**Two-wheeled classroom rover: product brief**

**Who and why**
- Our education brand sells project kits to schools. A contract manufacturer builds them.
- Pupils aged about 10 to 14 write a program, load it and watch the rover drive, turn and light its lamps.
- The same controller must serve other class projects afterwards.

**Volume**
- 10,000 kits a year.

**What it must do**
- Drive at 0.2 m/s or more on a 6 V supply.
- Turn on the spot, a full turn in 3 s or less.
- Carry two lamps that pupils can aim.
- Run 3 hours at 6 V and a mean draw of 3 W, on AA cells (IEC LR6).
- Survive a wheel being held still at full command.

**What it must connect to**
- micro:bit computer card: 51.6 mm wide, 1.6 mm thick, 40 edge contacts at 1.27 mm. It must pull out by hand.
- Ports for three single lamps, two colour lamps and three sensors. Pupils fit bare wires without tools.
- Four hobby-servo ports, three pins at 2.54 mm.
- One six-way modular extension port.

**Size and mass**
- Fits a storage bin of 240 x 150 x 130 mm, fully wired.
- Under 400 g with cells.

**Where it is used**
- Indoors and dry, on smooth desk tops and hard floors.

**Safety and handling**
- One switch cuts all power.
- The cells are reached only with a tool.
- A cell put in backwards must do no harm.
- Ports, switch and cells can be reached with the rover built.

**The maker**
- A contract maker of toys and school electronics, with moulding, presswork, machining, sheet metal, woodwork, printing, finishing, board assembly and packing, and the usual suppliers of motors, castings, springs, rubber, cable sets, fasteners and packaging.

## Design

**What the floor and the pupils ask**

The rover weighs about 352 g, or 3.5 N. Rolling on a desk takes a few tenths of a newton, so speed sets the gearing. The hard load case is a pupil's hand: a wheel held still at full command, or a sideways push of about 20 N.

**Three points on the floor from two wheels**

Two separately driven wheels steer by their difference and turn on the spot. They still need a third support. With the plate level, its underside would stand 50 mm above the floor (37 mm wheel radius plus 13.1 mm from axle to plate), so a caster would have to be 50 mm tall.

I let the plate lean until its front edge touches. That happens at 51 degrees, with the edge 47 mm ahead of the axle. I estimate the centre of mass 12 mm ahead of the axle, so the edge carries a quarter of the weight, 0.9 N. At a friction of 0.4 it drags with 0.36 N, or 7 mN m a wheel. The lean also turns the ports towards the pupil in front.

**Wheel size and drive**

Plain gearmotors would need drivers on the controller. The controller must have four servo ports anyway, so each wheel gets a continuous-rotation servo. It keeps the standard size, 40.8 x 20.2 x 38 mm, with ears on 49 x 10 mm and a 25-tooth spline. A bought one would fit, but I cannot count on it to survive a held wheel. Ours has its own board, which opens the motor bridge after 2 s over 0.6 A. A wheel held at part command can stay below 0.6 A and keep heating, so a thermistor at the motor's can opens the bridge too.

The motor runs at 12,500 rpm free. Through 210 to 1 that is 59.5 rpm. A 60 mm wheel would then reach only 0.19 m/s; 74 mm gives 0.23 m/s.

Each servo is rated at 0.1 N m and stalls at 0.35 N m (2.7 mN m x 210 x 0.63 efficiency), far above the 7 mN m that rolling needs.

**Gears in a 20 mm case**

Three equal stages would need about 6 to 1 each. With an 11-tooth pinion of module 0.5, the last wheel would be 33 mm across, and the case is 20.2 mm wide. Four stages of 4, 5, 3.5 and 3 fit, on two hardened 1.2 mm pins 11 and 20 mm from the output shaft.

The motor pinion is brass, hobbed and pressed on. The other gears are moulded, with acetal and nylon taking turns. The nylon second gear is moulded 0.6% small in its wheel, because it swells in room air. The output gear is glass-filled nylon, since it is also the wheel's shaft.

The last mesh is the tight one. At stall it carries 0.35 N m / 8.25 mm = 42 N over a 3.9 mm face, about 60 MPa. That is close to what acetal bears. At rated torque it is 17 MPa.

Two ball bearings, 9.2 mm apart, hold the shaft. A 20 N sideways push on the tyre's edge, 37 mm out, levers on both with 20 x 37 / 9.2 = 80 N. The smaller, inner one has the least margin, and that is to be tested.

The cover, case and lid are moulded in glass-filled PBT and closed by four long screws.

**Wheel and tyre**

The wheel is ABS. Lugs hold the tyre on both faces and take turns round the rim, so a two-part mould forms the groove without slides. The silicone tyre is pressed in a mould and stretched on.

**Four cells under the plate**

Four AA cells in series give 6 V. On top, a 65 mm wide box beside the 61 mm tray would need a plate 126 mm deep. Underneath, the servos' inner ends stand 97 mm apart, and a flat box 72 mm long fits between them. Its lid has two tabs and one screw.

Plastic keepers stand about 0.7 mm proud of the contact pips, so a reversed cell's flat end cannot touch. Box and lid are moulded ABS, the contacts are stamped nickelled brass, and the springs are plated steel wire.

**The controller**

The card's 56.8 mm socket sets the board's width at 57 mm. The length, 89.5 mm, holds the servo headers, a 57.5 mm row of lamp terminals and the card socket. The terminals are push-button spring types, so bare wires go in by hand. All connectors are on top and the surface-mounted parts, which are not drawn, underneath, inside a moulded ABS tray.

The card's USB port faces the right wheel, about 15 mm away, and sets the tray's height at 21.5 mm. The tyre's top stands 20.9 mm above the plate. The port's middle is at 27.6 mm, so a plug 8.5 mm thick has its underside at 27.6 - 4.3 = 23.3 mm and passes over the tyre. On a tray of 11.5 mm it would be at 13.3 mm and strike the tyre, and the card would have to be pulled out to load a program.

**A plain plate, glue and tape**

A moulded chassis would fix one layout. A 154 x 103 x 3 mm plywood rectangle, laser-cut, lets a class stick things elsewhere.

Each servo's side is epoxied to a 26 x 40 mm plywood pad, and that to the plate. At stall the bond on the case sees 6 x 350 / (19.5 x 40²) = 0.07 MPa. A 20 N sideways push on the tyre's edge asks more, up to 6 x 20 x 47 / (40 x 19.5²) = 0.37 MPa. Epoxy on wood or roughened PBT bears about 2 MPa. The box and the tray sit on 3 mm adhesive foam.

**Leads**

The power lead leaves the box, rounds the left servo and climbs over the plate's end, where the wheel stands about 13 mm off. It passes under the tray, in the gap that the foam leaves, and rises to a barrel plug. The servo leads arch behind the plate to headers 1 and 2. Cloth tape holds them and the lamps' spare wire. With both servos stalled the supply carries about 1.6 A; switch and plug are rated at 3 A.

**Building and repairing it**

Servos, battery box and controller are built on the bench. The pads go on the plate, then the servos, the box, the tapes over the power and servo leads, and the controller. Plugs, front tapes and lamps follow, and the wheels come last.

Cells change with one screw. A screwdriver reaches each servo's stop trimmer through a hole in its end wall. The servo's case screws face the battery box, so a failed servo has to be prised off with its pad. That is the price of glue.

**Check against the brief**

- Speed: to be tested. About 5.8 V of the 6 V reaches the servos, which gives 0.22 m/s free and about 2% less with the edge dragging. The gears' own drag may take the rest of the margin.
- Turn on the spot: to be tested. At that free speed it takes about 2.6 s on a 186 mm track, before the edge's scrub and the gears' drag.
- Run time: missed by the sum, and still to be tested. 3 W at 6 V for 3 h is 1.5 Ah, about all that an alkaline AA gives at that drain, but at a mean of about 1.2 V a cell that lasts only 1.5 x 4.8 / 3 = 2.4 h. Four more cells would bring the mass to at least 352 + 4 x 23 = 444 g, so the buyer has to say which gives way, the 3 hours or the 400 g.
- Held wheel: to be tested. The cut-off limits a full stall to about 10 J, under 2 K in the motor. Below 0.6 A only the thermistor guards the motor. Its trip point, which the model below doesn't have, has to be worked out and tested, and the rover can't be released without it. The last mesh has little margin.
- Card and ports: met. The socket has 40 contacts at 1.27 mm, and the card comes free after 7 mm, with its way out clear above the right tyre. There are 3 + 2 + 3 terminals, four servo headers and a six-way socket.
- Lamps: to be tested. They aim by bending their 0.5 mm legs, which break after some bends. If that comes too soon, the lamps need swivelling holders.
- Size: met, about 200 x 112 x 112 mm over the leads in a 240 x 150 x 130 mm bin.
- Mass: met by estimate, 352 g of 400 g.
- Switch: met for the cells' supply. Missed for a card on a computer's USB lead: it stays live, but a diode keeps that from the motors. The buyer has yet to say whether unplugging that lead is enough.
- Locked cells and reversed cell: met, by the lid's screw and the keepers' 0.7 mm.
- Access: met for the controller's ports, the switch and the cells; the servo leads have to be pushed aside for the extension port, and the rover is turned over to change cells. Met for the card's own USB port too: a plug 8.5 mm thick passes 23.3 - 20.9 = 2.4 mm over the right tyre.
- Smooth floors: met by layout. The servo ears clear the floor by about 3 mm. The edge will catch on steps and carpet and may scuff soft surfaces.
- Other projects afterwards: to be tested. All leads come off by hand, but the tray is stuck on foam. If it can't be peeled off whole, its pads must become hook-and-loop tape.
- 10,000 kits a year: not shown. The bench time for 20,000 servos has to be worked out.

Two more weak spots remain. The weight holds the edge down with only 3.5 N x 12 mm = 42 mN m, while two stalled servos react with 700, so a hard forward start can lift it; programs should ramp up, and the servo boards need a ramp of their own, which has to be worked out before release. And the wheels have no encoders, so the rover drifts and pupils must correct it in code.

design.py (build123d, millimetres) builds the pieces and their assembly, and ends with product, the parts list, where each made piece names the folder of its shop programs. Part 1 of 3:

FILE: design.py
"""Two-wheeled classroom rover: a kit controller with its computer card, two rotation servos and a battery box on a plywood plate."""

import math
from functools import cache
from itertools import accumulate

from build123d import *


ADD, CUT = Mode.ADD, Mode.SUBTRACT
DRAFT, FINE_DRAFT = 1, 0.5
GRIP = 0.03  # by which a socket's springs close on a post, a barrel or a card

# Plate. In its frame x runs along the axle, y to the rear edge and z out of the top face.
PLATE_L, PLATE_W, PLATE_T = 154, 103, 3
PAD_T, PAD_R, WIDE_PAD = 3, 1.5, (20, 50)  # adhesive foam under the box and the tray
SERVO_PAD = (26, 40)  # an offcut of the plate's plywood; it sets the axle low enough for the box to clear the floor
SERVO_PAD_X, BOX_PAD_X, TRAY_PAD_X = 63, 20, (-26, 25)

# Wheel, about its axis; z = 0 is the end of the servo's spline.
WHEEL_D, RIM_D, RIM_T = 74, 67, 1.7
TYRE_W, TREAD_R = 3.6, 1.4
TYRE_STRETCH = 0.6  # on the radius; the tyre is drawn that far into the rim
WEB_T, WEB_TOP = 2, 1.6
WHEEL_MID = WEB_TOP - WEB_T / 2
LUGS, LUG_ARC, LUG_H, LUG_T = 12, 8, 1.4, 0.9
WINDOWS, WINDOW_AT, WINDOW_TEETH, WINDOW_ROOT, WINDOW_TIP = 4, 21.3, 8, 8.5, 9.7
PEG_HOLE_D, PEG_HOLE_AT, PEG_BOSS_D = 4.8, 16, 7.2
WHEEL_RIB_W, WHEEL_RIB_H, GUSSET_H = 1.2, 1.7, 2.7
HUB_D, HUB_L = 9.4, 3.4
SPLINE_TEETH, SPLINE_D, SPLINE_ROOT, SPLINE_PLAY = 25, 5.9, 5.4, 0.01  # 25-tooth standard servo spline
WHEEL_SCREW = (2.9, 8)
WHEEL_TURNS = (0, 3)

# Servo, about its output axis; z = 0 is the outside of the lid and x points to the motor.
SERVO_L, SERVO_W, SERVO_H, SERVO_R, SERVO_WALL = 40.8, 20.2, 38, 1.6, 1.2
SERVO_X0 = -10.3
SERVO_X1 = SERVO_X0 + SERVO_L
SERVO_MID = SERVO_X0 + SERVO_L / 2
LID_H, DECK_Z, DECK_T = 5.5, 25, 2
EAR_Z, EAR_T, EAR_L, EAR_W = 27.5, 2.5, 54.5, 18.6
EAR_HOLE_D, EAR_SLOT, EAR_PITCH = 4.5, 2.6, (49, 10)  # standard-size servo mounting pattern
SLOPE_L, SLOPE_H = 6.5, 3.2
NOSE_D, NOSE_TOP, RIDGE_H, SPLINE_TOP = 12.6, 40.2, 0.8, 44
CASE_SCREW, CASE_SCREW_IN, CASE_BOSS_D, HEAD_SEAT = (2, 28), 2.3, 3.9, 1.8
CASE_SCREWS = [(x, side * (SERVO_W / 2 - CASE_SCREW_IN)) for x in (SERVO_X0 + CASE_SCREW_IN, SERVO_X1 - CASE_SCREW_IN) for side in (-1, 1)]
LIP_H, LIP_T, LIP_PLAY = 1, 0.9, 0.1
LEDGE_X, LEDGE_W = (-1.5, 9.5), 1.2
GROMMET_W, GROMMET_H = 5.6, 3.4

# Gear train, motor first: (module, pinion teeth, wheel teeth); 210 to 1 in all, greased
STAGES = ((0.3, 12, 48), (0.3, 10, 50), (0.4, 10, 35), (0.5, 11, 33))
# In modules. The wheels have long teeth and take all the backlash, so that the pinions keep tips of 0.33;
# the contact ratio is 1.2 or more where the load has parted the gears on their pins
SHIFT, BACKLASH, WHEEL_ADDENDUM, WHEEL_ROOT_R, PRESSURE_ANGLE = 0.35, 0.12, 1.1, 0.3, 20
NYLON_SWELL = 0.006  # the second gear's wheel is moulded that much under size, and grows to it in room air
MID_PIN_X = STAGES[3][0] * (STAGES[3][1] + STAGES[3][2]) / 2
MOTOR_X = MID_PIN_X + STAGES[0][0] * (STAGES[0][1] + STAGES[0][2]) / 2
PIN_D, PIN_SEAT, PIN_HOLE, GEAR_BORE = 1.2, 1.19, 1.22, 1.25  # the pins are a light push fit in the case, and the cover traps them by their tips
MID_PIN, TOP_PIN = (23.9, 14), (27.9, 10)  # (foot, length)
GEAR1_Z = (25.4, 26.6, 28.9)  # wheel's underside, pinion's foot, top
GEAR2_Z = (27.1, 28.5, 30.4, 31.6, 36.2)  # wheel, dome's ceiling, pinion
GEAR3_Z = (29, 33.4, 36, 36.2)  # pinion, wheel, hub
OUTPUT_Z = (27.3, 29, 32.9, 36.6)  # hub, teeth, shoulder
GEAR3_HUB, GEAR3_RECESS, OUTPUT_HUB, OUTPUT_RECESS, RECESS_DEPTH = 5.4, 10, 10.4, 12, 1.2
END_PLAY, SHAFT_PLAY = 0.1, 0.2  # at each face of a compound gear; along the output shaft and the pins
HOOD_BORE, HOOD_D, HOOD_ROOF, HOOD_FLAT, DOME_BORE, DOME_D = 4.8, 6.4, 27.3, 1.4, 7, 9
LOWER_BEARING, UPPER_BEARING = (5, 8, 2.5), (6, 10, 2.5)  # MR85 and MR106
LOWER_BEARING_Z, UPPER_BEARING_Z, SEAT_TIGHT = 27.4, OUTPUT_Z[3], 0.04  # light push fits: each bearing is held between two shoulders
MOTOR_D, MOTOR_L, MOTOR_BOSS_D, MOTOR_SHAFT_D, MOTOR_TAB_Y = 17, 17, 4.7, 2, 5.5
MOTOR_FACE = DECK_Z - DECK_T
PINION_Z, PINION_L, PINION_BORE, PINION_LEAD_IN = 25, 1.9, 1.98, 0.1  # pressed on until it is flush with the shaft's end

# Servo board: it hangs on the motor's tabs, with its trimmer and thermistor toward the deck and its other parts toward the lid
DRIVER_X, DRIVER_W, DRIVER_T = (-8, 28.8), 15.6, 1
INSULATOR_BORE, INSULATOR_D, INSULATOR_T = 5, 10, 0.5
DRIVER_Z = MOTOR_FACE - MOTOR_L - INSULATOR_T
LEAD_PAD_X, LEAD_PAD_PITCH, LEAD_HOLE_D, TAB_HOLE_D, DRIVER_BOSS_HOLE = -2.8, 2.1, 0.8, 1.6, 5
MOTOR_TABS = [(MOTOR_X, side * MOTOR_TAB_Y) for side in (-1, 1)]
LEAD_PADS = [(LEAD_PAD_X, k * LEAD_PAD_PITCH) for k in (-1, 0, 1)]
TRIMMER_AT, TRIMMER_SCREW, TRIMMER_HOLE_D = (4.4, 3), (1.1, 5.4), 2.8  # its first pin; its screw, beside the pins and over the board
TRIMMER_PINS = [(-k * 2.54, 0) for k in range(3)]
THERMISTOR_D, THERMISTOR_H, THERMISTOR_LEGS = 2.4, 5, ((0, -0.8), (0, 0.8))
THERMISTOR_X = MOTOR_X - MOTOR_D / 2 - THERMISTOR_D / 2 - 0.1  # close beside the motor's can
LEDGE_Z = DRIVER_Z - DRIVER_T - 0.2
WIRE_D = 1.2
LEAD_Z = DRIVER_Z - DRIVER_T - WIRE_D / 2

# Controller. In its frame x runs from the servo end to the card, and z = 0 is the board's top.
BOARD_L, BOARD_W, BOARD_T, BOARD_R = 89.5, 57, 1.6, 3
BOARD_HOLES = [(x, side * y) for x, y in ((3.4, 25.2), (67.7, 10.3)) for side in (-1, 1)]
BOARD_HOLE_D, BOARD_SCREW, PIN_TAIL = 2.7, (2.5, 8), 3.2
TRAY_GAP, TRAY_WALL, TRAY_H, TRAY_SUNK, TRAY_BOSS_D, TRAY_END_R = 0.3, 1.7, 21.5, 0.3, 5.2, 1.2  # so high that a plug in the card's USB port passes over the tyre
TRAY_RIB_X, TRAY_RIB_T = (17, 41, 64, 83), 1.1
TRAY_FLOOR_Z = -TRAY_SUNK - TRAY_H
POLE, END_PLATE, SEAM, TERMINAL_Y, TERMINAL_END = 3.5, 1.7, 0.1, 22, 70.1
TERMINAL_BACK, TERMINAL_FRONT, TERMINAL_H, TERMINAL_LOW = 5.4, -6.5, 11.5, 7.2
ENTRY_Y, ENTRY_Z, ENTRY_DEPTH = -3.8, 9.6, 5
SOCKET_X, SOCKET_W, SOCKET_H, SOCKET_ROWS = (78.4, 92), 56.8, 9.4, (72.9, 75.4)
FINGERS, FINGER_PITCH, FINGER_T = 40, 1.27, 0.4  # micro:bit edge connector
HEADER_X, HEADER_Y, HEADER_PITCH, HEADER_SIZE, HEADER_FLOOR = 4.9, -14.2, 6.8, (10.2, 5.1, 13), 2.5
PLUG_PITCH, PLUG_SIZE, POST_T = 2.54, (7.9, 2.6, 14), 0.64  # three-way servo plug, 2.54 mm pitch
JACK_Y, JACK_Z, JACK_LUGS = 14.3, 6.5, ((13.7, 0), (7.7, 0), (10.7, -4.7))
JACK_L, JACK_LUG_T, JACK_TAIL_W = 13.5, 0.4, 1.4
BARREL_D, BARREL_BORE, BARREL_L, PLUG_BODY_D, PLUG_BODY_L, PLUG_L = 5.5, 2.1, 9.5, 8.8, 16.5, 27.5  # 5.5 x 2.1 barrel plug
PHONE_AT, PHONE_SIZE, PHONE_ROWS, PHONE_PEGS = (25.9, 10.2), (13.2, 17.6, 13.2), (1.4, 3.9), ((-5.08, 10.2), (5.08, 10.2))
BUZZER_X, BUZZER_D, BUZZER_H, BUZZER_PITCH = 63.7, 12, 9, 7.6
INDICATOR_X, INDICATOR_Y, LED_PITCH = 9.4, 23.6, 2.5

# Card; z = 0 is its underside and x = 0 its contact edge.
CARD_L, CARD_W, CARD_T, CARD_R, CARD_X, CARD_Z = 42, 51.6, 1.6, 3, 85, 4
RING_X, RING_Y, RING_D, RING_BORE = 6.4, (-21.59, -11.43, 0, 11.43, 21.59), 5.6, 4
DISPLAY_X, DISPLAY_PITCH = 20, 4
USB_PINS = ((1.2, 3.3), (3.9, 2.4))
BUTTON_SIZE, BUTTON_H, BUTTON_CAP_D, BUTTONS, RESET_AT = 6, 3.4, 3.5, ((21, -20), (21, 20)), (38, 8.5)

# Battery box; z = 0 is the outside of its floor and the cells lie along x
BOX_L, BOX_W, BOX_H, BOX_WALL, BOX_R = 72, 65, 17.5, 1.5, 2.5
BOX_INNER_Y = BOX_W / 2 - BOX_WALL
CELL_D, CELL_L, CELL_PITCH = 14.3, 50.3, 15.4  # AA, IEC LR6
CELL_Z = BOX_WALL + 7.25
CELL_Y = [(k - 1.5) * CELL_PITCH for k in range(4)]
CONTACT_T, CONTACT_H, CONTACT_R, SLOT_PLAY, POCKET_RIB_T, POCKET_PLAY = 0.5, 14.5, 0.5, 0.15, 1.3, 0.15
CONTACT_GAP, CONTACT_TOP = POCKET_RIB_T + 2 * POCKET_PLAY, BOX_WALL + CONTACT_H
TAG_Y, TAG_W, TAG_L, TAG_RISE, TAG_BEND_R, TAG_HOLE_D, TAG_HOLE_AT = 2.8, 3, 5.5, 1.2, 0.5, 1.2, 4  # solder tag of the two end contacts, bent back over the partition
PIP_D, PIP_H, COLLAR_D, COLLAR_H = 4, 0.7, 4.2, 1
SPRING_D, SPRING_WIRE, SPRING_COILS, SPRING_L, SPRING_FREE = 5.5, 0.6, 4, 5.4, 7.8
BAY_X1 = BOX_L / 2 - BOX_WALL - 1
BAY_X0 = BAY_X1 - CELL_L - SPRING_L - PIP_H - 2 * CONTACT_T
PARTITION_T, DIVIDER_T, DIVIDER_H, KEEPER_W, KEEPER_T = 1.2, 1, 6.5, 4.8, 1.3
CONTACT_SLOT = CONTACT_T + SLOT_PLAY
HOOK_Z, HOOK_H, HOOK_REACH, HOOK_WINDOW, SWITCH_HOOK_W = CONTACT_TOP + 0.1, 1.2, 0.6, 1.5, 2.4  # snap hooks; each bends by 1% at most as its piece goes in
LID_TAB_Y, LID_TAB_W, LID_TAB_T, LID_SCREW, LID_SCREW_X = 24, 8, 1.2, (2.2, 6.5), -32
LID_BOSS_CORE_D, LID_BOSS_CORE_H = 3, 10.5
ROOM_X = (BOX_WALL - BOX_L / 2, BAY_X0 - PARTITION_T)  # the wiring room, behind the partition
SWITCH_SIZE, SWITCH_KNOB, SWITCH_THROW, SWITCH_PIN_PITCH, SWITCH_PIN_L, SWITCH_PLAY = (4.4, 11.6, 5.6), 3, 3, 3, 2.2, 0.1
SWITCH_X, SWITCH_Y, SWITCH_Z = ROOM_X[0] + 1 + SWITCH_SIZE[2] / 2, 0.15 - BOX_INNER_Y, CONTACT_TOP - SWITCH_SIZE[1] / 2  # it stands on end in the side wall, its pins along the room
# Hooks: (the face of the arm, which looks along its x; width)
NEAR_HOOKS = [(Pos(BAY_X0 + CONTACT_SLOT, side * CELL_PITCH) * Rot(0, 0, 180), KEEPER_W) for side in (-1, 1)]
FAR_HOOKS = [(Pos(BAY_X1 - CONTACT_SLOT, side * CELL_PITCH), KEEPER_W) for side in (-1, 1)]
SWITCH_HOOK = (Pos(SWITCH_X + SWITCH_SIZE[2] / 2 + SWITCH_PLAY, SWITCH_Y + SWITCH_SIZE[0] / 2) * Rot(0, 0, 180), SWITCH_HOOK_W)
HOOKS = [*NEAR_HOOKS, *FAR_HOOKS, SWITCH_HOOK]
OUTLET_Y, OUTLET_Z, CORE_D = 13, BOX_H - GROMMET_H / 2, 1.4

# Places on the plate
AXLE_Y, AXLE_Z, SERVO_BASE_X = 7, -2 * PLATE_T - SERVO_W / 2, 48.5
CONTROLLER_AT = (-52, 3.4)
BOX_Y = 6.5
TAPE_T = 0.3
LAMP_SLEEVE_D, LAMP_SLEEVE_L = 4.2, 9
LAMPS = (((-14.6, -49, 9.6), (-10, -5, 4.6)), ((22, -50.2, 7.4), (10, -3.2, 1)))  # flange, direction

# The plate leans until its front edge drags on the floor.
AXLE_BACK, AXLE_DOWN = AXLE_Y + PLATE_W / 2, -AXLE_Z - PLATE_T
LEAN = math.atan2(AXLE_DOWN, AXLE_BACK) + math.asin(WHEEL_D / 2 / math.hypot(AXLE_BACK, AXLE_DOWN))
DECK = Pos(0, 0, PLATE_W / 2 * math.sin(LEAN) + PLATE_T * math.cos(LEAN)) * Rot(math.degrees(LEAN), 0, 0)
CONTROLLER = DECK * Pos(*CONTROLLER_AT, PAD_T - TRAY_FLOOR_Z)
CARD = CONTROLLER * Pos(CARD_X, 0, CARD_Z)
BOX = DECK * Pos(0, BOX_Y, -PLATE_T - PAD_T) * Rot(180, 0, 0)
SWITCH_PLACE = BOX * Plane((SWITCH_X, SWITCH_Y, SWITCH_Z), (0, 1, 0), (1, 0, 0)).location
SERVOS = [DECK * Plane((side * SERVO_BASE_X, AXLE_Y, AXLE_Z), (0, -1, 0), (side, 0, 0)).location for side in (-1, 1)]
WHEELS = [servo * Pos(0, 0, SPLINE_TOP) * Rot(0, 0, teeth * 360 / SPLINE_TEETH) for servo, teeth in zip(SERVOS, WHEEL_TURNS)]


def block_length(poles):
    return poles * POLE + END_PLATE


def pole_x(pole):
    return END_PLATE + (pole + 0.5) * POLE


GREEN_BLOCKS = [Pos(TERMINAL_END - k * block_length(4), -TERMINAL_Y) for k in (1, 2)]
YELLOW_BLOCKS = [GREEN_BLOCKS[-1] * Pos(-k * block_length(2), 0) for k in (1, 2, 3)]
BLUE_BLOCKS = [Pos(TERMINAL_END - k * block_length(3), TERMINAL_Y) * Rot(0, 0, 180) for k in (0, 1, 2)]
BLOCKS = [(place, poles) for places, poles in ((YELLOW_BLOCKS, 2), (GREEN_BLOCKS, 4), (BLUE_BLOCKS, 3)) for place in places]
POLES = [place * Pos(pole_x(k), 0) for place, poles in BLOCKS for k in range(poles)]
HEADERS = [(HEADER_X, HEADER_Y + k * HEADER_PITCH) for k in range(4)]
HEADER_POSTS = [(x + k * PLUG_PITCH, y) for x, y in HEADERS for k in (1, 0, -1)]
FINGER_PINS = [(SOCKET_ROWS[1 - k % 2], ((FINGERS - 1) / 2 - k) * FINGER_PITCH) for k in range(FINGERS)]
PHONE_PINS = [((k - 2.5) * FINGER_PITCH, PHONE_ROWS[k % 2]) for k in range(6)]
# Plated holes of the controller board: (diameter, places)
BOARD_PINS = {
    "terminals": (1.2, [(p.position.X, p.position.Y) for p in POLES]),
    "headers": (1.1, HEADER_POSTS),
    "socket": (0.75, FINGER_PINS),
    "phone": (0.8, [(PHONE_AT[0] + x, PHONE_AT[1] + y) for x, y in PHONE_PINS]),
    "jack": (1.8, [(x, JACK_Y + y) for x, y in JACK_LUGS]),
    "buzzer": (0.9, [(BUZZER_X + side * BUZZER_PITCH / 2, 0) for side in (-1, 1)]),
    "indicators": (0.9, [(INDICATOR_X + side * LED_PITCH / 2, row * INDICATOR_Y) for row in (-1, 1) for side in (-1, 1)]),
}
PHONE_PEG_HOLES = (3.2, [(PHONE_AT[0] + x, PHONE_AT[1] + y) for x, y in PHONE_PEGS])


# ---------------------------------------------------------------- features

def level(x, y, z0, z1):
    """The sketch plane at z0 that faces z1."""
    return Plane((x, y, z0), (1, 0, 0), (0, 0, 1 if z1 > z0 else -1))


def rectangle(length, width, r):
    with BuildSketch() as outline:
        RectangleRounded(length, width, r) if r else Rectangle(length, width)
    return outline.sketch


def slab(x0, x1, y0, y1, z0, z1, r=0, draft=0, mode=ADD):
    """A rectangle at z0 with corners r, extruded to z1; it narrows by the draft."""
    plane, length, width, height = level((x0 + x1) / 2, (y0 + y1) / 2, z0, z1), abs(x1 - x0), abs(y1 - y0), abs(z1 - z0)
    lean = height * math.tan(math.radians(draft))
    if draft:
        loft([plane * rectangle(length, width, r), plane.offset(height) * rectangle(length - 2 * lean, width - 2 * lean, r and r - lean)], ruled=True, mode=mode)
    else:
        extrude(plane * rectangle(length, width, r), height, mode=mode)


def post(d, z0, z1, at=((0, 0),), draft=0, mode=ADD):
    """Round bosses or holes of diameter d at z0, to z1; they narrow by the draft."""
    height, seat = abs(z1 - z0), (Align.CENTER, Align.CENTER, Align.MIN)
    with Locations(*[level(x, y, z0, z1).location for x, y in at]):
        if draft:
            Cone(d / 2, d / 2 - height * math.tan(math.radians(draft)), height, align=seat, mode=mode)
        else:
            Cylinder(d / 2, height, align=seat, mode=mode)


def lead_in(d, z, way, at=((0, 0),), size=0.3):
    """A chamfer at the mouth of a bore that runs from z along way."""
    post(d + 2 * size, z, z + way * size, at, 45, CUT)


def blend(builder, z, r, *diameters):
    """Rounds the circular edges at height z that have about these diameters."""
    circles = builder.edges().filter_by(GeomType.CIRCLE).filter_by_position(Axis.Z, z - 0.01, z + 0.01)
    fillet([edge for edge in circles if any(abs(2 * edge.radius - d) < 0.3 for d in diameters)], r)


def prism(sketch, z0, z1, mode=ADD):
    extrude(Plane.XY.offset(min(z0, z1)) * sketch, abs(z1 - z0), dir=(0, 0, 1), mode=mode)


def polygon(points, r=0):
    with BuildSketch() as outline:
        Polygon(*points, align=None)
        if r:
            fillet(outline.vertices(), r)
    return outline.sketch


def turned(points, mode=ADD):
    """A profile of (radius, z) revolved about z."""
    revolve(Plane.XZ * polygon(points), Axis.Z, mode=mode)


def polar(r, degrees):
    return r * math.cos(math.radians(degrees)), r * math.sin(math.radians(degrees))


def sector(r0, r1, middle, arc):
    with BuildSketch() as outline:
        with BuildLine():
            inner, outer = (CenterArc((0, 0), r, middle - arc / 2, arc) for r in (r0, r1))
            Line(inner @ 0, outer @ 0)
            Line(inner @ 1, outer @ 1)
        make_face()
    return outline.sketch


def toothed_ring(count, root, tip, root_share, tip_share, r=0):
    """Straight-flanked teeth; the shares are of the pitch, at the tooth's foot and at its tip."""
    corners = ((root, -root_share), (tip, -tip_share), (tip, tip_share), (root, root_share))
    return polygon([polar(radius, (k + share / 2) * 360 / count) for k in range(count) for radius, share in corners], r)


def spline(play=0):
    return toothed_ring(SPLINE_TEETH, SPLINE_ROOT / 2 + play, SPLINE_D / 2 + play, 0.75, 0.25)


@cache
def involute(module, teeth, shift, phase, addendum=1, thinning=0, root_r=0):
    """Spur teeth, the first of them at the angle phase; root_r: how far each flank sweeps out at its root."""
    alpha, pitch = math.radians(PRESSURE_ANGLE), module * teeth / 2
    base, root, tip = pitch * math.cos(alpha), pitch - module * (1.25 - shift), pitch + module * (addendum + shift)
    foot, thickness = max(base, root + 2 * root_r * module), module * (math.pi / 2 + 2 * shift * math.tan(alpha) - thinning)

    def flank(r, middle, side):
        roll = math.acos(min(base / r, 1))
        return polar(r, middle + side * math.degrees(thickness / 2 / pitch + math.tan(alpha) - alpha - math.tan(roll) + roll))

    def heel(middle, side):
        return flank(root, middle + side * math.degrees(root_r * module / root), side)

    edges = []
    for middle in (phase + k * 360 / teeth for k in range(teeth)):
        for side in (-1, 1):
            start = flank(foot, middle, side)
            edges.append(Edge.make_three_point_arc(start, flank((foot + tip) / 2, middle, side), flank(tip, middle, side)))
            edges.append(Edge.make_tangent_arc(start, -Vector(start), heel(middle, side)) if root_r else Edge.make_line(start, heel(middle, side)))
        edges.append(Edge.make_line(flank(tip, middle, -1), flank(tip, middle, 1)))
        edges.append(Edge.make_line(heel(middle, 1), heel(middle + 360 / teeth, -1)))
    return Face(Wire(edges))


def pinion_teeth(stage, gap_first=False):
    module, teeth, _ = STAGES[stage]
    return involute(module, teeth, SHIFT, 180 / teeth * gap_first)


def wheel_teeth(stage, gap_first=False, swell=0):
    module, _, teeth = STAGES[stage]
    return involute(module / (1 + swell), teeth, -SHIFT, 180 / teeth * gap_first, WHEEL_ADDENDUM, BACKLASH, WHEEL_ROOT_R)


# ---------------------------------------------------------------- plate, pads and tape

def make_plate():
    with BuildPart() as plate:
        prism(rectangle(PLATE_L, PLATE_W, 0), 0, PLATE_T)
    return plate.part


def make_servo_pad():
    with BuildPart() as pad:
        prism(rectangle(*SERVO_PAD, 0), 0, PLATE_T)
    return pad.part


def make_wide_pad():
    with BuildPart() as pad:
        prism(rectangle(*WIDE_PAD, PAD_R), 0, PAD_T)
    return pad.part


def tape(width, profile, at, heading, turned_down=None):
    """A strip in the plate's frame: from a point along a heading, through (run, height). turned_down: the stretch of the rear edge over which it is folded."""
    with BuildPart() as strip:
        with BuildSketch(Plane((*at, 0), (*polar(1, heading), 0), (*polar(1, heading - 90), 0))):
            with BuildLine():
                FilletPolyline(*profile, radius=1.5)
                offset(amount=TAPE_T, side=Side.LEFT)
            make_face()
        extrude(amount=width / 2, both=True)
        if turned_down:
            split(bisect_by=Plane.XZ.offset(-PLATE_W / 2 - TAPE_T))
            slab(*turned_down, PLATE_W / 2, PLATE_W / 2 + TAPE_T, -PLATE_T, TAPE_T)
    return strip.part


def make_left_front_tape():
    return tape(11, ((0, 0), (5, 0), (9.5, 5.6), (19, 5.6), (22.5, 0), (24.5, 0)), (-22.5, -27), -90)


def make_middle_front_tape():
    return tape(10, ((0, 0), (4.5, 0), (9, 5.8), (20, 5.8), (23, 0), (24.5, 0)), (-0.5, -27), -90)


def make_right_front_tape():
    return tape(17, ((0, 0), (3.5, 0), (7.5, 5.4), (16.5, 5.4), (20, 0), (24.5, 0)), (23.5, -27), -90)


def make_power_tape():
    return tape(11, ((0, 0), (21.5, 0), (24, 1.8), (29.5, 1.8), (31.5, 0), (33, 0)), (-63.5, -39), 73)


def make_left_rear_tape():
    return tape(10, ((0, 0), (7, 0), (9, 1.7), (16, 1.7), (18, 0), (40, 0)), (-55, 35.5), 34, (-40, -22.5))


def make_right_rear_tape():
    return tape(13, ((0, 0), (19, 0), (21, 1.7), (29, 1.7), (31, 0), (48, 0)), (31, 35), 148, (-7.5, 4))


# ---------------------------------------------------------------- wheel

def lug_angles(side):
    """The lugs of the two faces take turns, so that a two-plate mould forms the tyre's groove."""
    return [(k + (side > 0) / 2) * 360 / LUGS for k in range(LUGS)]


def make_wheel():
    web_foot, rim = WEB_TOP - WEB_T, RIM_D / 2
    window = toothed_ring(WINDOW_TEETH, WINDOW_ROOT, WINDOW_TIP, 0.65, 0.35, 0.6)
    spokes = [(k + 0.5) * 360 / WINDOWS for k in range(WINDOWS)]
    pegs = [polar(PEG_HOLE_AT, angle) for angle in spokes]
    with BuildPart() as wheel:
        post(RIM_D - RIM_T, web_foot, WEB_TOP)
        post(HUB_D, web_foot, -HUB_L, draft=2)
        post(HUB_D, WEB_TOP, WHEEL_MID + TYRE_W / 2 + LUG_T, draft=2)
        for z in (web_foot, WEB_TOP):
            blend(wheel, z, 0.8, HUB_D)
        for side in (-1, 1):
            edge, face, core = WHEEL_MID + side * TYRE_W / 2, WHEEL_MID + side * (TYRE_W / 2 + LUG_T), rim - RIM_T / 2
            turned([(rim - RIM_T, WHEEL_MID), (rim, WHEEL_MID), (rim - 0.05, face), (rim - RIM_T + 0.1, face)])
            lug = Plane.XZ * polygon([(core, WHEEL_MID), (rim, WHEEL_MID), (rim + 0.04, edge), (rim + LUG_H, edge), (rim + LUG_H, face), (core, face)])
            revolve([lug.rotate(Axis.Z, angle - LUG_ARC / 2).face() for angle in lug_angles(side)], Axis.Z, LUG_ARC)
        with BuildSketch(Plane.XY.offset(web_foot)):
            with PolarLocations((PEG_HOLE_AT + rim - 1) / 2, WINDOWS, spokes[0]):
                Rectangle(rim - 1 - PEG_HOLE_AT, WHEEL_RIB_W)
            with Locations(*pegs):
                Circle(PEG_BOSS_D / 2)
        extrude(amount=-WHEEL_RIB_H)
        # gussets from the hub to each boss and toward each window
        for angles, reach, height in ((spokes, PEG_HOLE_AT - PEG_BOSS_D / 2 + 0.5, WHEEL_RIB_H - 0.2), ([a + spokes[0] for a in spokes], WINDOW_AT - WINDOW_TIP - 0.5, 0.3)):
            gusset = Plane.XZ * polygon([(HUB_D / 2 - 0.6, WHEEL_MID), (reach, WHEEL_MID), (reach, web_foot - height), (HUB_D / 2 - 0.6, web_foot - GUSSET_H)])
            extrude([gusset.rotate(Axis.Z, angle).face() for angle in angles], WHEEL_RIB_W / 2, both=True)
        with BuildSketch(Plane.XY.offset(web_foot)):
            with PolarLocations(WINDOW_AT, WINDOWS):
                add(window)
        extrude(amount=WEB_T, mode=CUT)
        post(PEG_HOLE_D, web_foot - WHEEL_RIB_H, WEB_TOP, pegs, mode=CUT)
        loft([Pos(0, 0, -HUB_L) * spline(SPLINE_PLAY + 0.04), spline(SPLINE_PLAY)], ruled=True, mode=CUT)
        post(SPLINE_D + 0.5, -HUB_L, 0.55 - HUB_L, draft=45, mode=CUT)
        post(HUB_D - 3.2, WEB_TOP, WEB_TOP + HUB_L, draft=-2, mode=CUT)
        post(WHEEL_SCREW[0] + 0.3, 0, WEB_TOP, mode=CUT)
    return wheel.part


def make_tyre():
    bore = RIM_D / 2 - TYRE_STRETCH
    with BuildPart() as tyre:
        with BuildSketch(Plane.XZ) as section:
            with Locations((bore, 0)):
                Rectangle(WHEEL_D / 2 - bore, TYRE_W, align=(Align.MIN, Align.CENTER))
            fillet(section.vertices().group_by(Axis.X)[-1], TREAD_R)
        revolve(axis=Axis.Z)
    return tyre.part


# ---------------------------------------------------------------- servo

def shell_slab(inset, z0, z1, draft=0, mode=ADD):
    """The servo's outline, drawn in by inset."""
    half = SERVO_W / 2 - inset
    slab(SERVO_X0 + inset, SERVO_X1 - inset, -half, half, z0, z1, max(SERVO_R - inset, 0.6), draft, mode)


def corner_bosses(z0, z1, mode=ADD):
    """A boss round each case screw, run into its corner."""
    for x, y in CASE_SCREWS:
        way_x, way_y, reach = math.copysign(1, x - SERVO_MID), math.copysign(1, y), CASE_SCREW_IN - 0.5
        slab(x - way_x * CASE_BOSS_D / 2, x + way_x * reach, y - way_y * CASE_BOSS_D / 2, y + way_y * reach, z0, z1, 1.3, FINE_DRAFT, mode)


def slope(drop):
    """All that lies over the cover's sloping end, lowered by drop."""
    x, z = SERVO_X1 - SLOPE_L - drop / 4, SERVO_H - drop
    return Plane.XZ * polygon([(x, z), (x + 2 * SLOPE_L, z - 2 * SLOPE_H), (x + 2 * SLOPE_L, z + 2), (x, z + 2)])


def cover_room(inset, bosses=False):
    with BuildPart() as room:
        shell_slab(inset, DECK_Z, SERVO_H - inset, FINE_DRAFT)
        extrude(slope(inset), SERVO_W, both=True, mode=CUT)
        if bosses:
            corner_bosses(SERVO_H, DECK_Z, CUT)
    return room.part


def make_servo_cover():
    ceiling, pins = SERVO_H - SERVO_WALL, ((MID_PIN_X, 0), (MOTOR_X, 0))
    ear_holes = [(SERVO_MID + i * EAR_PITCH[0] / 2, j * EAR_PITCH[1] / 2) for i in (-1, 1) for j in (-1, 1)]
    with BuildPart() as cover:
        shell_slab(0, DECK_Z, EAR_Z)
        shell_slab(0, EAR_Z, SERVO_H, FINE_DRAFT)
        extrude(slope(0), SERVO_W, both=True, mode=CUT)
        with BuildSketch(Plane.XY.offset(EAR_Z)):
            with Locations((SERVO_MID, 0)):
                RectangleRounded(EAR_L, EAR_W, 1.5)
            with Locations(*ear_holes):
                Circle(EAR_HOLE_D / 2, mode=CUT)
            with Locations(*[(x + math.copysign(EAR_HOLE_D / 2, x), y) for x, y in ear_holes]):
                Rectangle(EAR_HOLE_D, EAR_SLOT, mode=CUT)
        extrude(amount=EAR_T)
        for end, way in ((SERVO_X0, -1), (SERVO_X1, 1)):
            top = EAR_Z + EAR_T
            extrude(Plane.XZ * polygon([(end - way / 2, top), (end + 4.5 * way, top), (end - way / 2, top + 2)]), 0.6, both=True)
        turned([(0, SERVO_H), (NOSE_D / 2 + 0.6, SERVO_H), (NOSE_D / 2, NOSE_TOP - 0.8), (NOSE_D / 2 - 0.8, NOSE_TOP), (0, NOSE_TOP)])
        with BuildSketch(Plane.XY.offset(SERVO_H)):
            with Locations((MOTOR_X / 2, 0)):
                Rectangle(MOTOR_X, 2)
            with Locations(*pins):
                Circle(2.2)
        extrude(amount=RIDGE_H)
        add(cover_room(SERVO_WALL, bosses=True), mode=CUT)
        post(NOSE_D, ceiling, UPPER_BEARING_Z - 0.2)
        post(3.2, ceiling, GEAR3_Z[3] + END_PLAY, pins)
        post(0.82 * CASE_SCREW[0], DECK_Z, HEAD_SEAT + CASE_SCREW[1] + 2, CASE_SCREWS, mode=CUT)
        post(PIN_HOLE, DECK_Z, TOP_PIN[0] + TOP_PIN[1] + SHAFT_PLAY, pins, mode=CUT)
        lead_in(PIN_D, GEAR3_Z[3] + END_PLAY, 1, pins)
        post(UPPER_BEARING[1] + 0.02, DECK_Z, UPPER_BEARING_Z + UPPER_BEARING[2] + SHAFT_PLAY, mode=CUT)
        lead_in(UPPER_BEARING[1], UPPER_BEARING_Z - 0.2, 1)
        post(UPPER_BEARING[1] - 1.8, SERVO_H, NOSE_TOP, mode=CUT)
    return cover.part


def hood_opening():
    slab(MOTOR_X - HOOD_D, MOTOR_X - HOOD_FLAT, -HOOD_D / 2, HOOD_D / 2, DECK_Z, GEAR2_Z[2], draft=-DRAFT, mode=CUT)


def trimmer_hole(beyond, mode):
    """In the end wall over the lead, where a screwdriver reaches the trimmer with the servo in place."""
    with Locations(Pos(SERVO_X0 + SERVO_WALL + 0.3, -TRIMMER_AT[1] - TRIMMER_SCREW[0], DRIVER_Z + TRIMMER_SCREW[1]) * Rot(0, -90, 0)):
        post(TRIMMER_HOLE_D, 0, SERVO_WALL + beyond, mode=mode)


def make_servo_case():
    lip = SERVO_W / 2 - SERVO_WALL - LIP_PLAY
    with BuildPart() as case:
        shell_slab(0, LID_H, DECK_Z, FINE_DRAFT)
        shell_slab(SERVO_WALL, LID_H, MOTOR_FACE, FINE_DRAFT, CUT)
        fillet(case.edges().filter_by_position(Axis.Z, MOTOR_FACE - 0.01, MOTOR_FACE + 0.01), 0.35)
        corner_bosses(MOTOR_FACE, LID_H)
        # cradle for the motor's can
        extrude(level(MOTOR_X, 0, MOTOR_FACE, LID_H) * sector(MOTOR_D / 2 + 0.05, MOTOR_D / 2 + 1.15, 180, 100), 3)
        # lips that locate the cover
        for side in (-1, 1):
            slab(SERVO_X0 + 5, SERVO_X1 - 5, side * lip, side * (lip - LIP_T), DECK_Z, DECK_Z + LIP_H)
            end = SERVO_MID + side * (SERVO_L / 2 - SERVO_WALL - LIP_PLAY)
            slab(end, end - side * LIP_T, -5, 5, DECK_Z, DECK_Z + LIP_H)
        # spigot for the lower bearing, cored from below
        post(LOWER_BEARING[0] + 0.9, DECK_Z, LOWER_BEARING_Z)
        post(LOWER_BEARING[0] + SEAT_TIGHT, LOWER_BEARING_Z, LOWER_BEARING_Z + LOWER_BEARING[2] - 0.4)
        post(LOWER_BEARING[0] + SEAT_TIGHT, LOWER_BEARING_Z + LOWER_BEARING[2] - 0.4, LOWER_BEARING_Z + LOWER_BEARING[2] - 0.1, draft=45)
        post(2.6, MOTOR_FACE, LOWER_BEARING_Z + 1, draft=DRAFT, mode=CUT)
        # hood over the motor's pinion, open toward the first gear; it carries the second gear's pin
        hood_top = GEAR2_Z[2] - END_PLAY
        post(HOOD_D, DECK_Z, hood_top, [(MOTOR_X, 0)], DRAFT)
        hood_opening()
        post(HOOD_BORE, MOTOR_FACE, HOOD_ROOF, [(MOTOR_X, 0)], FINE_DRAFT, CUT)
        lead_in(HOOD_BORE, MOTOR_FACE, 1, [(MOTOR_X, 0)])
        post(3.2, DECK_Z, GEAR1_Z[0] - END_PLAY, [(MID_PIN_X, 0)])
        post(PIN_SEAT, MID_PIN[0], GEAR1_Z[0], [(MID_PIN_X, 0)], mode=CUT)
        post(PIN_SEAT, TOP_PIN[0], hood_top, [(MOTOR_X, 0)], mode=CUT)
        for end in (LID_H, DECK_Z):
            post(CASE_SCREW[0] + 0.3, end, (LID_H + DECK_Z) / 2, CASE_SCREWS, FINE_DRAFT, CUT)
        trimmer_hole(1, CUT)
    return case.part


def head_recesses(more=0):
    for x, y in CASE_SCREWS:
        way_x, way_y, reach = math.copysign(1, x - SERVO_MID), math.copysign(1, y), CASE_SCREW[0] + 0.1 + more
        slab(x - way_x * reach, x + way_x * 6, y - way_y * reach, y + way_y * 6, 0, HEAD_SEAT + more, CASE_SCREW[0] + more, mode=CUT)


def lid_notch(mode):
    slab(SERVO_X0 - 2, SERVO_X0 + 2, -GROMMET_W / 2, GROMMET_W / 2, LID_H, LID_H - GROMMET_H, draft=FINE_DRAFT, mode=mode)


def make_servo_lid():
    inside = SERVO_W / 2 - SERVO_WALL
    with BuildPart() as lid:
        shell_slab(0, LID_H, 0, DRAFT)
        chamfer(lid.edges().group_by(Axis.Z)[0], 0.4)
        shell_slab(SERVO_WALL, LID_H, SERVO_WALL, DRAFT, CUT)
        fillet(lid.edges().filter_by_position(Axis.Z, SERVO_WALL - 0.01, SERVO_WALL + 0.01), 0.4)
        corner_bosses(SERVO_WALL, LID_H)
        for x, y in CASE_SCREWS:
            way_x, way_y, reach = math.copysign(1, x - SERVO_MID), math.copysign(1, y), CASE_SCREW[0] + 0.1
            slab(x - way_x * (reach + 0.9), x + way_x * (CASE_SCREW_IN - 0.6), y - way_y * (reach + 0.9), y + way_y * (CASE_SCREW_IN - 0.6), SERVO_WALL, HEAD_SEAT + 1, 1.5)
        head_recesses()
        # ribs that steady the board and locate the lid in the case
        for x in LEDGE_X:
            for side in (-1, 1):
                span = (x - LEDGE_W / 2, x + LEDGE_W / 2)
                slab(*span, side * (DRIVER_W / 2 - 0.8), side * (inside + 0.4), SERVO_WALL, LEDGE_Z, draft=FINE_DRAFT)
                slab(*span, side * (DRIVER_W / 2 + LIP_PLAY), side * (inside + 0.4), LEDGE_Z, LID_H)
                slab(*span, side * (DRIVER_W / 2 + LIP_PLAY), side * (inside - LIP_PLAY), LID_H, LID_H + LIP_H)
        lid_notch(CUT)
        post(CASE_SCREW[0] + 0.2, 0, LID_H, CASE_SCREWS, mode=CUT)
    return lid.part


def make_motor_pinion():
    with BuildPart() as pinion:
        prism(pinion_teeth(0), 0, PINION_L)
        post(PINION_BORE, 0, PINION_L, mode=CUT)
        lead_in(PINION_BORE, 0, 1, size=PINION_LEAD_IN)
    return pinion.part


def make_first_gear():
    foot, step, top = GEAR1_Z
    with BuildPart() as gear:
        prism(wheel_teeth(0, True), foot, step)
        prism(pinion_teeth(1), step, top)
        post(GEAR_BORE, foot, top, mode=CUT)
    return gear.part


def make_second_gear():
    foot, step, ceiling, roof, top = GEAR2_Z
    with BuildPart() as gear:
        prism(wheel_teeth(1, True, NYLON_SWELL), foot, step)
        post(DOME_D, step, roof, draft=DRAFT)
        prism(pinion_teeth(2, True), roof, top)
        post(DOME_BORE, foot, ceiling, draft=DRAFT, mode=CUT)
        blend(gear, step, 0.4, DOME_D)
        blend(gear, ceiling, 0.3, DOME_BORE)
        post(GEAR_BORE, ceiling, top, mode=CUT)
    return gear.part


def make_third_gear():
    foot, step, face, top = GEAR3_Z
    with BuildPart() as gear:
        prism(pinion_teeth(3), foot, step)
        prism(wheel_teeth(2), step, face)
        post(GEAR3_RECESS, face, face - RECESS_DEPTH, draft=2, mode=CUT)
        post(GEAR3_HUB, face - RECESS_DEPTH, top)
        blend(gear, face - RECESS_DEPTH, 0.5, GEAR3_HUB, GEAR3_RECESS)
        post(GEAR_BORE, foot, top, mode=CUT)
    return gear.part


def make_output_gear():
    foot, step, face, shoulder = OUTPUT_Z
    seat, journal_top = LOWER_BEARING_Z + LOWER_BEARING[2], SPLINE_TOP - HUB_L - 0.4
    with BuildPart() as gear:
        post(OUTPUT_HUB, foot, step)
        prism(wheel_teeth(3), step, face)
        post(OUTPUT_RECESS, face, face - RECESS_DEPTH, draft=2, mode=CUT)
        post(UPPER_BEARING[0] + 0.9, face - RECESS_DEPTH, shoulder, draft=FINE_DRAFT)
        blend(gear, face - RECESS_DEPTH, 0.5, UPPER_BEARING[0] + 0.9, OUTPUT_RECESS)
        post(UPPER_BEARING[0] + SEAT_TIGHT, shoulder, shoulder + UPPER_BEARING[2])
        post(SPLINE_D, shoulder + UPPER_BEARING[2], journal_top)
        prism(spline(), journal_top, SPLINE_TOP)
        post(LOWER_BEARING[1] + 0.02, foot, seat, mode=CUT)
        lead_in(LOWER_BEARING[1], foot, 1)
        post(LOWER_BEARING[1] - 1.2, seat, seat + 0.4, mode=CUT)
        post(3.4, seat, shoulder - 1.6, draft=DRAFT, mode=CUT)
        post(0.8 * WHEEL_SCREW[0], SPLINE_TOP, SPLINE_TOP - WHEEL_SCREW[1] + 0.4, mode=CUT)
    return gear.part


def make_servo_board():
    with BuildPart() as board:
        prism(driver_outline(), 0, DRIVER_T)
        post(DRIVER_BOSS_HOLE, 0, DRIVER_T, [(MOTOR_X, 0)], mode=CUT)
        post(TAB_HOLE_D, 0, DRIVER_T, MOTOR_TABS, mode=CUT)
        post(LEAD_HOLE_D, 0, DRIVER_T, [*LEAD_PADS, *((TRIMMER_AT[0] + x, TRIMMER_AT[1]) for x, _ in TRIMMER_PINS), *((THERMISTOR_X + x, y) for x, y in THERMISTOR_LEGS)], mode=CUT)
    return board.part


def driver_outline():
    """Notched at the corners for the case screws' bosses."""
    (x0, x1), y, clear = DRIVER_X, DRIVER_W / 2, CASE_BOSS_D / 2 + 0.4
    a, b, neck = CASE_SCREWS[0][0] + clear, CASE_SCREWS[2][0] - clear, CASE_SCREWS[1][1] - clear
    half = [(x0, -neck), (a, -neck), (a, -y), (b, -y), (b, -neck), (x1, -neck)]
    return polygon(half + [(x, -y) for x, y in reversed(half)], 1)


def make_trimmer():
    """Quarter-inch square multi-turn trimmer; its screw points to -x."""
    with BuildPart() as trimmer:
        slab(-5.9, 0.8, -2.35, 2.15, 0, 6.7, 0.3)
        with Locations(Pos(-5.9, -TRIMMER_SCREW[0], TRIMMER_SCREW[1]) * Rot(0, -90, 0)):
            post(1.8, 0, 1.5)
            with Locations((0, 0, 1.5)):
                Box(2, 0.5, 1, mode=CUT)
        post(0.45, 0, -2.2, TRIMMER_PINS)
    return trimmer.part


def make_thermistor():
    """A coated bead that stands on the board, beside the motor's can."""
    with BuildPart() as thermistor:
        post(THERMISTOR_D, 0, THERMISTOR_H)
        post(0.4, 0.5, -2, THERMISTOR_LEGS)
    return thermistor.part


def make_motor():
    with BuildPart() as motor:
        post(MOTOR_D, -MOTOR_L, 0)
        fillet(motor.edges().group_by(Axis.Z)[-1], 0.6)
        post(MOTOR_BOSS_D, -MOTOR_L - 1.4, 1.5)
        for _, y in MOTOR_TABS:
            slab(-0.7, 0.7, y - 0.15, y + 0.15, -MOTOR_L, -MOTOR_L - 2.2)
        post(MOTOR_SHAFT_D + 0.06, -MOTOR_L - 1.4, 1.5, mode=CUT)
        post(11.6, 2 - MOTOR_L, -1, mode=CUT)
    return motor.part


def make_motor_rotor():
    """Armature and plain ground shaft; its rear end lies open, for the anvil that backs it as the pinion is pressed on."""
    with BuildPart() as rotor:
        post(MOTOR_SHAFT_D, -MOTOR_L - 1.3, PINION_Z + PINION_L - MOTOR_FACE)
        post(11, 2.1 - MOTOR_L, -1.1)
    return rotor.part


def make_motor_insulator():
    """A fibre washer on the motor's rear boss; it keeps the can off the board's copper."""
    with BuildPart() as washer:
        post(INSULATOR_D, 0, INSULATOR_T)
        post(INSULATOR_BORE, 0, INSULATOR_T, mode=CUT)
    return washer.part


def bearing_ring(size, outer):
    # balls, cage and shields go with the outer ring
    bore, outside, width = size
    middle = (bore + outside) / 2
    with BuildPart() as ring:
        post(outside if outer else middle - 0.7, 0, width)
        post(middle - 0.64 if outer else bore, 0, width, mode=CUT)
    return ring.part


def dowel(length):
    with BuildPart() as pin:
        post(PIN_D, 0, length)
        chamfer(pin.edges().filter_by(GeomType.CIRCLE), PIN_D / 10)
    return pin.part


def grommet(wall, slot):
    """Moulded onto its lead, whose pull it takes; it sits in a notch of a wall from x = 0 to wall, and its boot points to -x."""
    y, z = GROMMET_W / 2, GROMMET_H / 2
    with BuildPart() as sleeve:
        slab(0, wall + 0.1, -y, y, -z, z)
        slab(wall + 0.1, wall + 0.9, -y - 0.8, y + 0.8, -z, z)
        slab(-0.9, 0, -y - 0.8, y + 0.8, -z - 0.6, z)
        extrude(Plane.YZ.offset(-0.9) * rectangle(GROMMET_W, GROMMET_H, 1), -3.5, taper=4)
        slab(-5, wall + 1, -slot[0] / 2, slot[0] / 2, -slot[1] / 2, slot[1] / 2, mode=CUT)
    return sleeve.part


def tapping_screw(d, length):
    with BuildPart() as screw:
        turned([(0, -length), (0.1 * d, -length), (d / 2, 0.8 * d - length), (d / 2, 0), (0.95 * d, 0), (0.95 * d, 0.83 * d), (0, 0.83 * d)])
        fillet(screw.edges().filter_by(GeomType.CIRCLE).sort_by(Axis.Z)[-1], 0.35 * d)
        for x, y in ((0.55, 0.13), (0.13, 0.55)):
            slab(-x * d, x * d, -y * d, y * d, 0.83 * d, 0.4 * d, draft=10, mode=CUT)
    return screw.part


# ---------------------------------------------------------------- controller

def tray_body(margin, z, mode=ADD):
    """The board's outline grown by margin, drafted from the rim down to z; round at the servo end and nearly square at the card's."""
    sections = []
    for height in (-TRAY_SUNK, z):
        grown = margin + (height + TRAY_SUNK) * math.tan(math.radians(DRAFT))
        with BuildSketch(Plane((BOARD_L / 2, 0, height))) as section:
            Rectangle(BOARD_L + 2 * grown, BOARD_W + 2 * grown)
            fillet(section.vertices().group_by(Axis.X)[0], BOARD_R + grown)
            fillet(section.vertices().group_by(Axis.X)[-1], TRAY_END_R)
        sections.append(section.sketch)
    loft(sections, ruled=True, mode=mode)


def make_tray():
    x0, y, floor = -TRAY_GAP, BOARD_W / 2 + TRAY_GAP, TRAY_FLOOR_Z + TRAY_WALL
    with BuildPart() as tray:
        tray_body(TRAY_GAP + TRAY_WALL, TRAY_FLOOR_Z)
        fillet(tray.edges().group_by(Axis.Z)[0], TRAY_END_R - 0.2)
        tray_body(TRAY_GAP, floor, CUT)
        post(TRAY_BOSS_D + 0.3, floor, -BOARD_T, BOARD_HOLES, DRAFT)
        for side in (-1, 1):
            corner = BOARD_HOLES[1]
            slab(x0 - 0.8, corner[0], side * corner[1], side * (y + 0.8), floor, -BOARD_T, 1.5, DRAFT)
            # ribs that carry the board's edges under the terminals and the socket
            for x in TRAY_RIB_X:
                slab(x - TRAY_RIB_T / 2 - 0.07, x + TRAY_RIB_T / 2 + 0.07, side * (y - 2.8), side * (y + 0.6), floor, -BOARD_T, draft=FINE_DRAFT)
        post(0.8 * BOARD_SCREW[0] + 0.05, -BOARD_T, floor + 0.4, BOARD_HOLES, FINE_DRAFT, CUT)
        lead_in(0.8 * BOARD_SCREW[0], -BOARD_T, -1, BOARD_HOLES)
    return tray.part


def board_outline():
    return Pos(BOARD_L / 2, 0) * rectangle(BOARD_L, BOARD_W, BOARD_R)


def make_controller_board():
    with BuildPart() as board:
        prism(board_outline(), 0, BOARD_T)
        for d, places in ((BOARD_HOLE_D, BOARD_HOLES), PHONE_PEG_HOLES, *BOARD_PINS.values()):
            post(d, 0, BOARD_T, places, mode=CUT)
    return board.part


@cache
def make_terminal_contact():
    # current bar and leaf spring as one part
    with BuildPart() as contact:
        slab(-0.45, 0.45, -0.2, 0.2, -PIN_TAIL, 1.5)
        slab(-1.1, 1.1, -0.2, 0.2, 1.5, TERMINAL_H - 2.5)
        slab(-0.6, 0.6, -2, 0, TERMINAL_H - 2.8, TERMINAL_H - 2.5)
    return contact.part


def terminal_block(poles):
    """Push-button spring terminal; the wires enter its sloping front, toward -y."""
    slope_top = TERMINAL_FRONT + TERMINAL_H - TERMINAL_LOW + 0.8
    section = [(TERMINAL_FRONT, 0), (TERMINAL_BACK, 0), (TERMINAL_BACK, TERMINAL_H - 0.7), (TERMINAL_BACK - 0.7, TERMINAL_H), (slope_top, TERMINAL_H), (TERMINAL_FRONT, TERMINAL_LOW)]
    with BuildPart() as block:
        extrude(Plane.YZ * polygon(section), block_length(poles), dir=(1, 0, 0))
        chamfer(block.faces().filter_by(Axis.X).edges(), 0.15)
        # the seams between the end plate and the poles
        with BuildSketch(*[Plane.YZ.offset(END_PLATE + k * POLE) for k in range(poles)]):
            offset(polygon(section), SEAM, kind=Kind.INTERSECTION)
            offset(polygon(section), -SEAM, kind=Kind.INTERSECTION, mode=CUT)
        extrude(amount=SEAM / 2, both=True, mode=CUT)
        for x in map(pole_x, range(poles)):
            slab(x - 1.5, x + 1.5, 0.3, 4.3, TERMINAL_H, TERMINAL_H - 2, mode=CUT)
            slab(x - 1.25, x + 1.25, 0.6, 3.7, TERMINAL_H - 2, TERMINAL_H + 1.7)
            with Locations(Pos(x, 2.15, TERMINAL_H + 1.7) * Rot(0, 0, 50)):
                Box(5, 0.6, 1, mode=CUT)
            with Locations(Pos(x, ENTRY_Y, ENTRY_Z) * Rot(45, 0, 0)):
                Cylinder(1.35, 3, mode=CUT)
                Cylinder(0.9, 2 * ENTRY_DEPTH + 1, mode=CUT)
            slab(x - 0.6, x + 0.6, ENTRY_Y, -0.4, TERMINAL_H, TERMINAL_H - 2.5, mode=CUT)
            add(Pos(x, 0) * make_terminal_contact(), mode=CUT)
    return block.part


def socket_contact(row):
    """It presses on the card's finger, leaves the socket's back and drops through the board."""
    x, z = SOCKET_ROWS[row] - FINGER_T / 2, CARD_Z + CARD_T
    tip = SOCKET_X[1] - 3
    with BuildPart() as contact:
        extrude(Plane.XZ * polygon([(x, -PIN_TAIL), (x + FINGER_T, -PIN_TAIL), (x + FINGER_T, z), (tip, z), (tip, z + FINGER_T), (x + FINGER_T, z + FINGER_T), (x, z)]), FINGER_T / 2, both=True)
    return contact.part


def make_card_socket():
    (back, mouth), y, z = SOCKET_X, SOCKET_W / 2, CARD_Z + CARD_T
    with BuildPart() as socket:
        slab(back, mouth, -y, y, 0, SOCKET_H)
        slab(SOCKET_ROWS[0] - 1.7, back, -y + 0.6, y - 0.6, 0, 2)
        for side in (-1, 1):
            slab(back - 3, back, side * (y - 2.4), side * y, 0, 4.5)
        slab(CARD_X, mouth, -CARD_W / 2 - 0.1, CARD_W / 2 + 0.1, CARD_Z + GRIP, z, mode=CUT)
        extrude(Plane.YZ.offset(mouth) * Pos(0, CARD_Z + CARD_T / 2) * rectangle(CARD_W + 1.4, CARD_T + 1.2, 0), -0.6, taper=45, mode=CUT)
        with Locations(*[((back + mouth - 3) / 2, y, z + FINGER_T / 2) for _, y in FINGER_PINS]):
            Box(mouth - 3 - back, FINGER_T, FINGER_T, mode=CUT)
        with Locations(*FINGER_PINS):
            Box(FINGER_T, FINGER_T, 4, mode=CUT)
    return socket.part

def make_servo_header():
    (length, width, height), (x, y) = HEADER_SIZE, (PLUG_SIZE[0] / 2, PLUG_SIZE[1] / 2)
    with BuildPart() as header:
        slab(-length / 2, length / 2, -width / 2, width / 2, 0, height)
        slab(-3.7, 3.7, -width / 2 - 1.5, 0, height - 5, height)
        slab(-x - 0.2, x + 0.2, -y - 0.3, y + 0.3, HEADER_FLOOR + 3, height, mode=CUT)
        slab(-x, x, -y, y, HEADER_FLOOR, height, mode=CUT)
        slab(-2.8, 2.8, -width / 2 - 0.7, 0, height - 5, height, mode=CUT)
        with GridLocations(PLUG_PITCH, 1, 3, 1):
            Box(POST_T, POST_T, 2 * HEADER_FLOOR, mode=CUT)
    return header.part


def make_header_post():
    with BuildPart() as pin:
        slab(-POST_T / 2, POST_T / 2, -POST_T / 2, POST_T / 2, -PIN_TAIL, HEADER_FLOOR + 6)
    return pin.part


def make_servo_plug():
    length, width, height = PLUG_SIZE
    with BuildPart() as plug:
        slab(-length / 2, length / 2, -width / 2, width / 2, 0, height)
        chamfer(plug.edges().filter_by(Axis.Z).group_by(Axis.Y)[-1], 0.6)
        with GridLocations(PLUG_PITCH, 1, 3, 1):
            Box(POST_T - GRIP, POST_T - GRIP, 13, mode=CUT)
            with Locations((0, 0, height)):
                Box(1.7, 1.7, 14, mode=CUT)
    return plug.part


def jack_tail(lug, length, width, top):
    x, y = JACK_LUGS[lug]
    slab(x - length / 2, x + length / 2, y - width / 2, y + width / 2, -PIN_TAIL, top)


@cache
def make_jack_centre_contact():
    """The centre pin, riveted to the lug on the jack's back."""
    with BuildPart() as contact:
        jack_tail(0, JACK_LUG_T, JACK_TAIL_W, 0)
        slab(JACK_L, JACK_L + JACK_LUG_T, -2.3, 2.3, 0, JACK_Z)
        with Locations(Pos(0, 0, JACK_Z) * Rot(0, 90, 0)):
            post(4.6, JACK_L, JACK_L + JACK_LUG_T)
            post(3.2, JACK_L + JACK_LUG_T, JACK_L + 1.2, draft=30)
            post(BARREL_BORE, 1, JACK_L)
            post(1.2, JACK_L + 1.2, JACK_L + 0.7, mode=CUT)
    return contact.part


@cache
def make_jack_sleeve_contact():
    # the spring under the barrel and the lug on the jack's side as one part
    (spring_x, _), (lug_x, lug_y) = JACK_LUGS[1:]
    with BuildPart() as contact:
        jack_tail(1, JACK_LUG_T, JACK_TAIL_W, JACK_Z - BARREL_D / 2)
        jack_tail(2, JACK_TAIL_W, JACK_LUG_T, 0)
        slab(lug_x - 1.7, lug_x + 1.7, lug_y - JACK_LUG_T / 2, lug_y + JACK_LUG_T / 2, 0, 2 + JACK_LUG_T)
        slab(lug_x - 1.7, lug_x + 1.7, lug_y, 0, 2, 2 + JACK_LUG_T)
        slab(spring_x, lug_x + 1.7, -JACK_TAIL_W / 2, JACK_TAIL_W / 2, 2, 2 + JACK_LUG_T)
    return contact.part


def make_jack():
    with BuildPart() as jack:
        slab(-0.2, 3.3, -4.5, 4.5, 0, 11)
        slab(0.9, 2.2, -4.5, 4.5, 10, 11, mode=CUT)
        slab(0.9, 2.2, -2.6, 2.6, 10, 11)
        slab(3.3, JACK_L, -4.3, 4.3, 0, JACK_Z)
        with Locations(Pos(0, 0, JACK_Z) * Rot(0, 90, 0)):
            post(8.6, 3.3, JACK_L)
            post(BARREL_D - GRIP, -0.2, BARREL_L - 0.6, mode=CUT)
        add([make_jack_centre_contact(), make_jack_sleeve_contact()], mode=CUT)
    return jack.part


def make_power_plug():
    """Along z; the barrel points up and the ribbed boot down."""
    r = PLUG_BODY_D / 2
    with BuildPart() as plug:
        post(PLUG_BODY_D, 0, -PLUG_BODY_L)
        fillet(plug.edges().filter_by(GeomType.CIRCLE), 0.8)
        post(5.4, -PLUG_BODY_L, -PLUG_L, draft=2)
        for k in range(3):
            with BuildSketch(Plane.XZ):
                with Locations((r / 2 - 0.15 * k + 0.4, -PLUG_BODY_L - 2.3 - 3.6 * k)):
                    RectangleRounded(r - 1.2 - 0.3 * k, 2.5, 1)
            revolve(axis=Axis.Z)
        with Locations(*[(0, side * r, -3.5 - 1.5 * k) for side in (-1, 1) for k in range(5)]):
            Box(6, 0.7, 0.6, mode=CUT)
        post(BARREL_D, 0, BARREL_L)
        post(BARREL_BORE, 0.5, BARREL_L, mode=CUT)
        slab(-CORE_D - 0.1, CORE_D + 0.1, -CORE_D / 2 - 0.1, CORE_D / 2 + 0.1, -PLUG_L, -PLUG_BODY_L, 0.6, mode=CUT)
    return plug.part


@cache
def phone_contact(row):
    y, z, tip, t = PHONE_ROWS[row] - 0.2, PHONE_SIZE[2] - 0.5, PHONE_SIZE[1] - 3, 0.4
    with BuildPart() as contact:
        extrude(Plane.YZ * polygon([(y, -PIN_TAIL), (y + t, -PIN_TAIL), (y + t, z - t), (tip - t, z - t), (tip - t, z - 2.5), (tip, z - 2.5), (tip, z), (y, z)]), t / 2, both=True)
    return contact.part


def make_phone_socket():
    """Six-position modular socket, open toward +y."""
    width, depth, height = PHONE_SIZE
    with BuildPart() as socket:
        slab(-width / 2, width / 2, 0, depth, 0, height)
        slab(-4.95, 4.95, 5.5, depth, 3.2, 10, mode=CUT)
        slab(-2, 2, 8, depth, 1, 3.2, mode=CUT)
        # a comb parts the wires, which are staked down under a bridge
        for x, _ in PHONE_PINS:
            slab(x - 0.4, x + 0.4, 0, 8, height - 1.2, height, mode=CUT)
        slab(-4.3, 4.3, 7.7, 10.3, height - 0.3, height, mode=CUT)
        slab(-3.7, 3.7, 10, depth - 2.4, height - 1.2, height, mode=CUT)
        slab(-3, 3, depth - 2.4, depth, 10, height, mode=CUT)
        post(PHONE_PEG_HOLES[0] - 0.2, 0, -PIN_TAIL, PHONE_PEGS)
        for k, (x, _) in enumerate(PHONE_PINS):
            add(Pos(x, 0) * phone_contact(k % 2), mode=CUT)
    return socket.part
